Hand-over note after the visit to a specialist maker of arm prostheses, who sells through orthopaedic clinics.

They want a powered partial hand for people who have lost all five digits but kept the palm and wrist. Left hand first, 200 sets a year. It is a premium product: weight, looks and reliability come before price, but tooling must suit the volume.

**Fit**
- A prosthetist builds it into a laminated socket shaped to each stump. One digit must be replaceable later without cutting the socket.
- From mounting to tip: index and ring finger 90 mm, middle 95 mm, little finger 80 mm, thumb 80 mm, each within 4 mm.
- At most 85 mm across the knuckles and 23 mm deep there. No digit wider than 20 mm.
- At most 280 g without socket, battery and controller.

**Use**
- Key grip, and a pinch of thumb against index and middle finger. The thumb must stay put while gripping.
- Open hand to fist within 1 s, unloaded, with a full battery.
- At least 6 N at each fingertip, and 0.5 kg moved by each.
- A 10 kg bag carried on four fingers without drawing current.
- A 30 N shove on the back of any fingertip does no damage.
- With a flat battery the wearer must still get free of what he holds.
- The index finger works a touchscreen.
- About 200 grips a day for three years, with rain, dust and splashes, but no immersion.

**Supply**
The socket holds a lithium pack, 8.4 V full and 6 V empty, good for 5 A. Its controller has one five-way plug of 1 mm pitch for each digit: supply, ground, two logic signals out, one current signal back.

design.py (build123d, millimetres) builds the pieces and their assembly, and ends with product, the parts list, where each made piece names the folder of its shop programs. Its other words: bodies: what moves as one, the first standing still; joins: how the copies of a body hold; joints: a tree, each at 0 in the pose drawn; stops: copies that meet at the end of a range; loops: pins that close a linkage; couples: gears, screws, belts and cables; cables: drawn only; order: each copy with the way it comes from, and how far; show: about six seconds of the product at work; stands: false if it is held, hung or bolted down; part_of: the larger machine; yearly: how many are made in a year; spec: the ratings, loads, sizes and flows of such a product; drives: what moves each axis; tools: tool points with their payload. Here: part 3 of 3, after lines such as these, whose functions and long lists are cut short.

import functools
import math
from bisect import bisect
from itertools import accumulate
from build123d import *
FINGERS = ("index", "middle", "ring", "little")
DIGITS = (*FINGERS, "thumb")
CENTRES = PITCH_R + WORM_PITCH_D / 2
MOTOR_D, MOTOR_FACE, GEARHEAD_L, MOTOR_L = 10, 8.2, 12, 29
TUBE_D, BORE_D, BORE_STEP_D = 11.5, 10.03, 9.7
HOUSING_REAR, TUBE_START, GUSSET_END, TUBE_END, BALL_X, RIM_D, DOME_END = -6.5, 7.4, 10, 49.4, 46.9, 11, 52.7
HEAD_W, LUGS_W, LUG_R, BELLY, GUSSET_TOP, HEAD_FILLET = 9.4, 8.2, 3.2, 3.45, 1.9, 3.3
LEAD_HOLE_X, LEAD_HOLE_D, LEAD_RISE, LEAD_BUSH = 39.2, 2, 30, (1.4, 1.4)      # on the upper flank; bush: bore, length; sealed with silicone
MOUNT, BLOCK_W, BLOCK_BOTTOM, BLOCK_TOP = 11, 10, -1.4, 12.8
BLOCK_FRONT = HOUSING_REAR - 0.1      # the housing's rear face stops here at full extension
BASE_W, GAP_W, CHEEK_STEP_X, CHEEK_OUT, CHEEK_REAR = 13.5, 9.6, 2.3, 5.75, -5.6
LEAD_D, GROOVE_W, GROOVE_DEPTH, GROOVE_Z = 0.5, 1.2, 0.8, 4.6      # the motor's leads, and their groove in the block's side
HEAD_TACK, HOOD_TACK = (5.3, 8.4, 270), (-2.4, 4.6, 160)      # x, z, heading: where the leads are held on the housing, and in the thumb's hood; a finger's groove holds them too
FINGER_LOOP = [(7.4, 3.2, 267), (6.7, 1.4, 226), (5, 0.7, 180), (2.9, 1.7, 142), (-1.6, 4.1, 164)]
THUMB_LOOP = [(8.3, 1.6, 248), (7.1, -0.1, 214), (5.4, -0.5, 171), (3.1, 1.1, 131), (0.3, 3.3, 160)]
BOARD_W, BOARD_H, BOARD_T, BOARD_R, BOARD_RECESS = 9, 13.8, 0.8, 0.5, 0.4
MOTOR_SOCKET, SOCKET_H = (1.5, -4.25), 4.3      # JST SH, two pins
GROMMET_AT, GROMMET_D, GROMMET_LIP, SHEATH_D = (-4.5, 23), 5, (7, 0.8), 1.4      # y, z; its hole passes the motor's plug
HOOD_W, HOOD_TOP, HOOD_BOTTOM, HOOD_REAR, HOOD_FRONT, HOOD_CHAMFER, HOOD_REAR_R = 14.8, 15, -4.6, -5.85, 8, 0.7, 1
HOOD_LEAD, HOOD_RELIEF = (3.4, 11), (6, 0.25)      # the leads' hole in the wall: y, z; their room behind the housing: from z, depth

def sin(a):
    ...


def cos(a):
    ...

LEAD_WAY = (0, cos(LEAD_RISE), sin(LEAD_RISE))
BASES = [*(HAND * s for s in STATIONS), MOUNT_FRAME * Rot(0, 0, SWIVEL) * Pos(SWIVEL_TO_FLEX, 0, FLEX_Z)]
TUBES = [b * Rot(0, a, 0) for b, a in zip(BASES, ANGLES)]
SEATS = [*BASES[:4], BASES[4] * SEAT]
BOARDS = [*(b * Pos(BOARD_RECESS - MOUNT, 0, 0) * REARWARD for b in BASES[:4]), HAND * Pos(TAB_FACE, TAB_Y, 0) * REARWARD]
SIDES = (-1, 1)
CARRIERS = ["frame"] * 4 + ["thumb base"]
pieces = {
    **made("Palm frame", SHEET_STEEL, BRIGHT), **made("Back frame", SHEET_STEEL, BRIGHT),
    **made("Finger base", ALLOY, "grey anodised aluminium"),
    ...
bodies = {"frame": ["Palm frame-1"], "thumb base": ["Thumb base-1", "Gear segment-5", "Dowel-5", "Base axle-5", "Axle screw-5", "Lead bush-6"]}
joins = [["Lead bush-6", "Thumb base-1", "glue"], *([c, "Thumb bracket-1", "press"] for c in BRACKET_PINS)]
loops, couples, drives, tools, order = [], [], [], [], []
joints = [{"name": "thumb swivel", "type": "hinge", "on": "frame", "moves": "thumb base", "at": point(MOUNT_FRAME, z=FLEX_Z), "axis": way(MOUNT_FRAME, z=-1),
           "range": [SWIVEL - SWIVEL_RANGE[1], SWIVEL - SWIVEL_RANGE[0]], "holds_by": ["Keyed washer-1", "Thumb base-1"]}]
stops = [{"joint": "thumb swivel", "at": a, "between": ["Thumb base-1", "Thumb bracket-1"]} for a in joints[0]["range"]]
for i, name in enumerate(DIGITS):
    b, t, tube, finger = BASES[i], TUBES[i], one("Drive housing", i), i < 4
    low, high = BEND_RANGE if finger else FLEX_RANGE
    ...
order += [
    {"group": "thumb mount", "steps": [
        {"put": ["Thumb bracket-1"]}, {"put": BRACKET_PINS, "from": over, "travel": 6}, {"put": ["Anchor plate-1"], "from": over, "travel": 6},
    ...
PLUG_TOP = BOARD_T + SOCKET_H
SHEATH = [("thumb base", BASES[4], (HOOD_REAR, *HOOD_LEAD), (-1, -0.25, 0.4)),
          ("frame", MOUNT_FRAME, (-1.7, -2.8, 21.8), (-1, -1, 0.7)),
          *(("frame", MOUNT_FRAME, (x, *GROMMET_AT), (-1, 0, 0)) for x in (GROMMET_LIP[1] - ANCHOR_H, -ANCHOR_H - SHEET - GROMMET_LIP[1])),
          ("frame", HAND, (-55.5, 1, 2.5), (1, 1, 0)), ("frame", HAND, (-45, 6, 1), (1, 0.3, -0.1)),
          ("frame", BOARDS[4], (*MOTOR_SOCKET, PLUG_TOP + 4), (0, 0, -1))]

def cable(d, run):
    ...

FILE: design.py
def motor_lead(i, side):
    """From a motor's terminal along the tube's upper flank under the cover, in a free loop over the hub, and to its plug on the driver board."""
    t, b, board, apart = TUBES[i], BASES[i], BOARDS[i], side * LEAD_D / 2
    phalanx, carrier, back = f"{DIGITS[i]} phalanx", CARRIERS[i], (-1, 0, 0)
    beside = lambda x, r: (x, r * LEAD_WAY[1] - apart * LEAD_WAY[2], CENTRES + r * LEAD_WAY[2] + apart * LEAD_WAY[1])
    in_slit = lambda x, z, a, y=(LUGS_W + GAP_W) / 4, inward=0: ((x + apart * sin(a), y, z - apart * cos(a)), (cos(a), -inward, sin(a)))
    flank, loop = TUBE_D / 2 + LEAD_D / 2 + 0.05, FINGER_LOOP if i < 4 else THUMB_LOOP
    run = [(phalanx, t, (MOTOR_FACE + MOTOR_L + 1.2, side * 2.5, CENTRES + 0.15), (0.6, 0.4 - 0.6 * side, 0.55 + side / 4)),
           (phalanx, t, beside(LEAD_HOLE_X + 0.3, 4.4), LEAD_WAY), (phalanx, t, beside(LEAD_HOLE_X - 0.3, 5.8), (-1, *LEAD_WAY[1:])), (phalanx, t, beside(LEAD_HOLE_X - 1.9, flank + 0.4), back),
           *((phalanx, t, beside(x, flank), back) for x in (32, GUSSET_END, TUBE_START + 0.5)), (phalanx, t, *in_slit(5.65, 9.9, 240, 4.8, 0.35)), (phalanx, t, *in_slit(*HEAD_TACK)),
           *((phalanx if k < 2 else carrier, SEATS[i], *in_slit(*p)) for k, p in enumerate(loop))]
    if i < 4:
        run += [(carrier, b, *in_slit(BLOCK_FRONT, GROOVE_Z, 180)), (carrier, b, (-MOUNT - 0.5, BOARD_W / 2 + LEAD_D, GROOVE_Z + apart), back),
                (carrier, b, (BOARD_RECESS - MOUNT - PLUG_TOP, BOARD_W / 2 + LEAD_D, GROOVE_Z + apart), back),
                (carrier, board, (-1.8, apart - 2.7, PLUG_TOP + 3.4), (1, -0.5, 0))]
    else:
        run += [(carrier, b, *in_slit(*p)) for p in (HOOD_TACK, (-4.55, 6.85, 101), (-4.65, 10.15, 122, 3.85, 0.42), (HOOD_REAR, HOOD_LEAD[1], 158, HOOD_LEAD[0], 0.25))]
        run += [(body, place, Vector(p) + Vector(-w[1], w[0]).normalized() * apart, w) for body, place, p, w in SHEATH[1:-1]]
        run.append(("frame", board, (MOTOR_SOCKET[0] - apart, *SHEATH[-1][2][1:]), (0, 0, -1)))
    return cable(LEAD_D, [*run, ("frame", board, (MOTOR_SOCKET[0] - side / 2, MOTOR_SOCKET[1], PLUG_TOP), (0, 0, -1))])


# Supply: one rail of 8.4 V, 4.1 A at most, from two lithium-polymer cells. Cells, protection, switch, sensors and controller
#   sit in the wearer's socket and are left out; the switch there cuts all five drives.
# Each digit: the socket's loom plugs into J1 of its driver board (8.4 V, ground, two inputs, current signal; JST SH, 1 A a pin).
#   The board's DRV8231A bridge holds the motor's mean current to 0.8 A, from full cells down to 6 V: its current signal is smoothed over 0.2 ms
#   before it meets the 2.5 V reference, so the motor's small inductance doesn't count. Stalled it would take 1.3 A.
#   Two AWG 32 high-flex leads, each of 65 strands of 0.025 mm in high-strength copper alloy, run from the motor to a keyed JST SH plug in J2; the boards are varnished.
# Knuckle: silicone holds the leads at HEAD_TACK, and in the base's groove or at HOOD_TACK, and nowhere between. There they lie one inside the other, and
#   all points of the loop move: 20.5 mm are free in a finger and 17 in the thumb, full flexion takes 18.8 and 15.6, and the tightest bend is R2.
# Thumb: from the hood on, its leads lie in a silicone sheath, which has 15 mm free across the swivel. The grommet's hole is plugged while the plate is laminated in;
#   behind it the sheath lies loose in the socket, as the loom does. A finger comes off by its four screws and its plug, the thumb by its swivel screw, its plug and the grommet.
# There is no brake or encoder: the worm holds the grip, and the controller cuts a motor off 0.1 s after it has met an object or an end stop.
cables = [*(motor_lead(i, side) for i in range(5) for side in SIDES), cable(SHEATH_D, SHEATH)]


def grip(fingers, thumb=None, **more):
    return {**dict(zip(FINGERS, fingers)), **({} if thumb is None else {"thumb": thumb}), **more}


product = {
    "name": "Powered partial hand prosthesis, left, five digits",
    "yearly": 200,
    "pieces": pieces, "bodies": bodies, "joins": joins, "joints": joints, "stops": stops, "loops": loops, "couples": couples,
    "drives": drives, "tools": tools, "cables": cables, "order": order,
    "show": [
        {"move": grip((-12, -12, -12, -12), -30), "seconds": 0.7},
        {"move": {"thumb swivel": 101}, "seconds": 0.8},
        {"move": grip((45.5, 47.5, 70, 76), 1), "seconds": 1.1},      # three-finger pinch
        {"move": grip((-10, -10, -10, -10), -30), "seconds": 0.9},
        {"move": grip((28, 50, 68, 76), **{"thumb swivel": 0}), "seconds": 0.9},
        {"move": {"thumb": 53.5}, "seconds": 0.9},      # key grip
        {"move": grip((0, 0, 0, 0), 0, **{"thumb swivel": 0}), "seconds": 0.9}],
    "stands": False, "part_of": "prosthetic socket",
    "spec": {"grams": 245, "volts": 8.4},
}
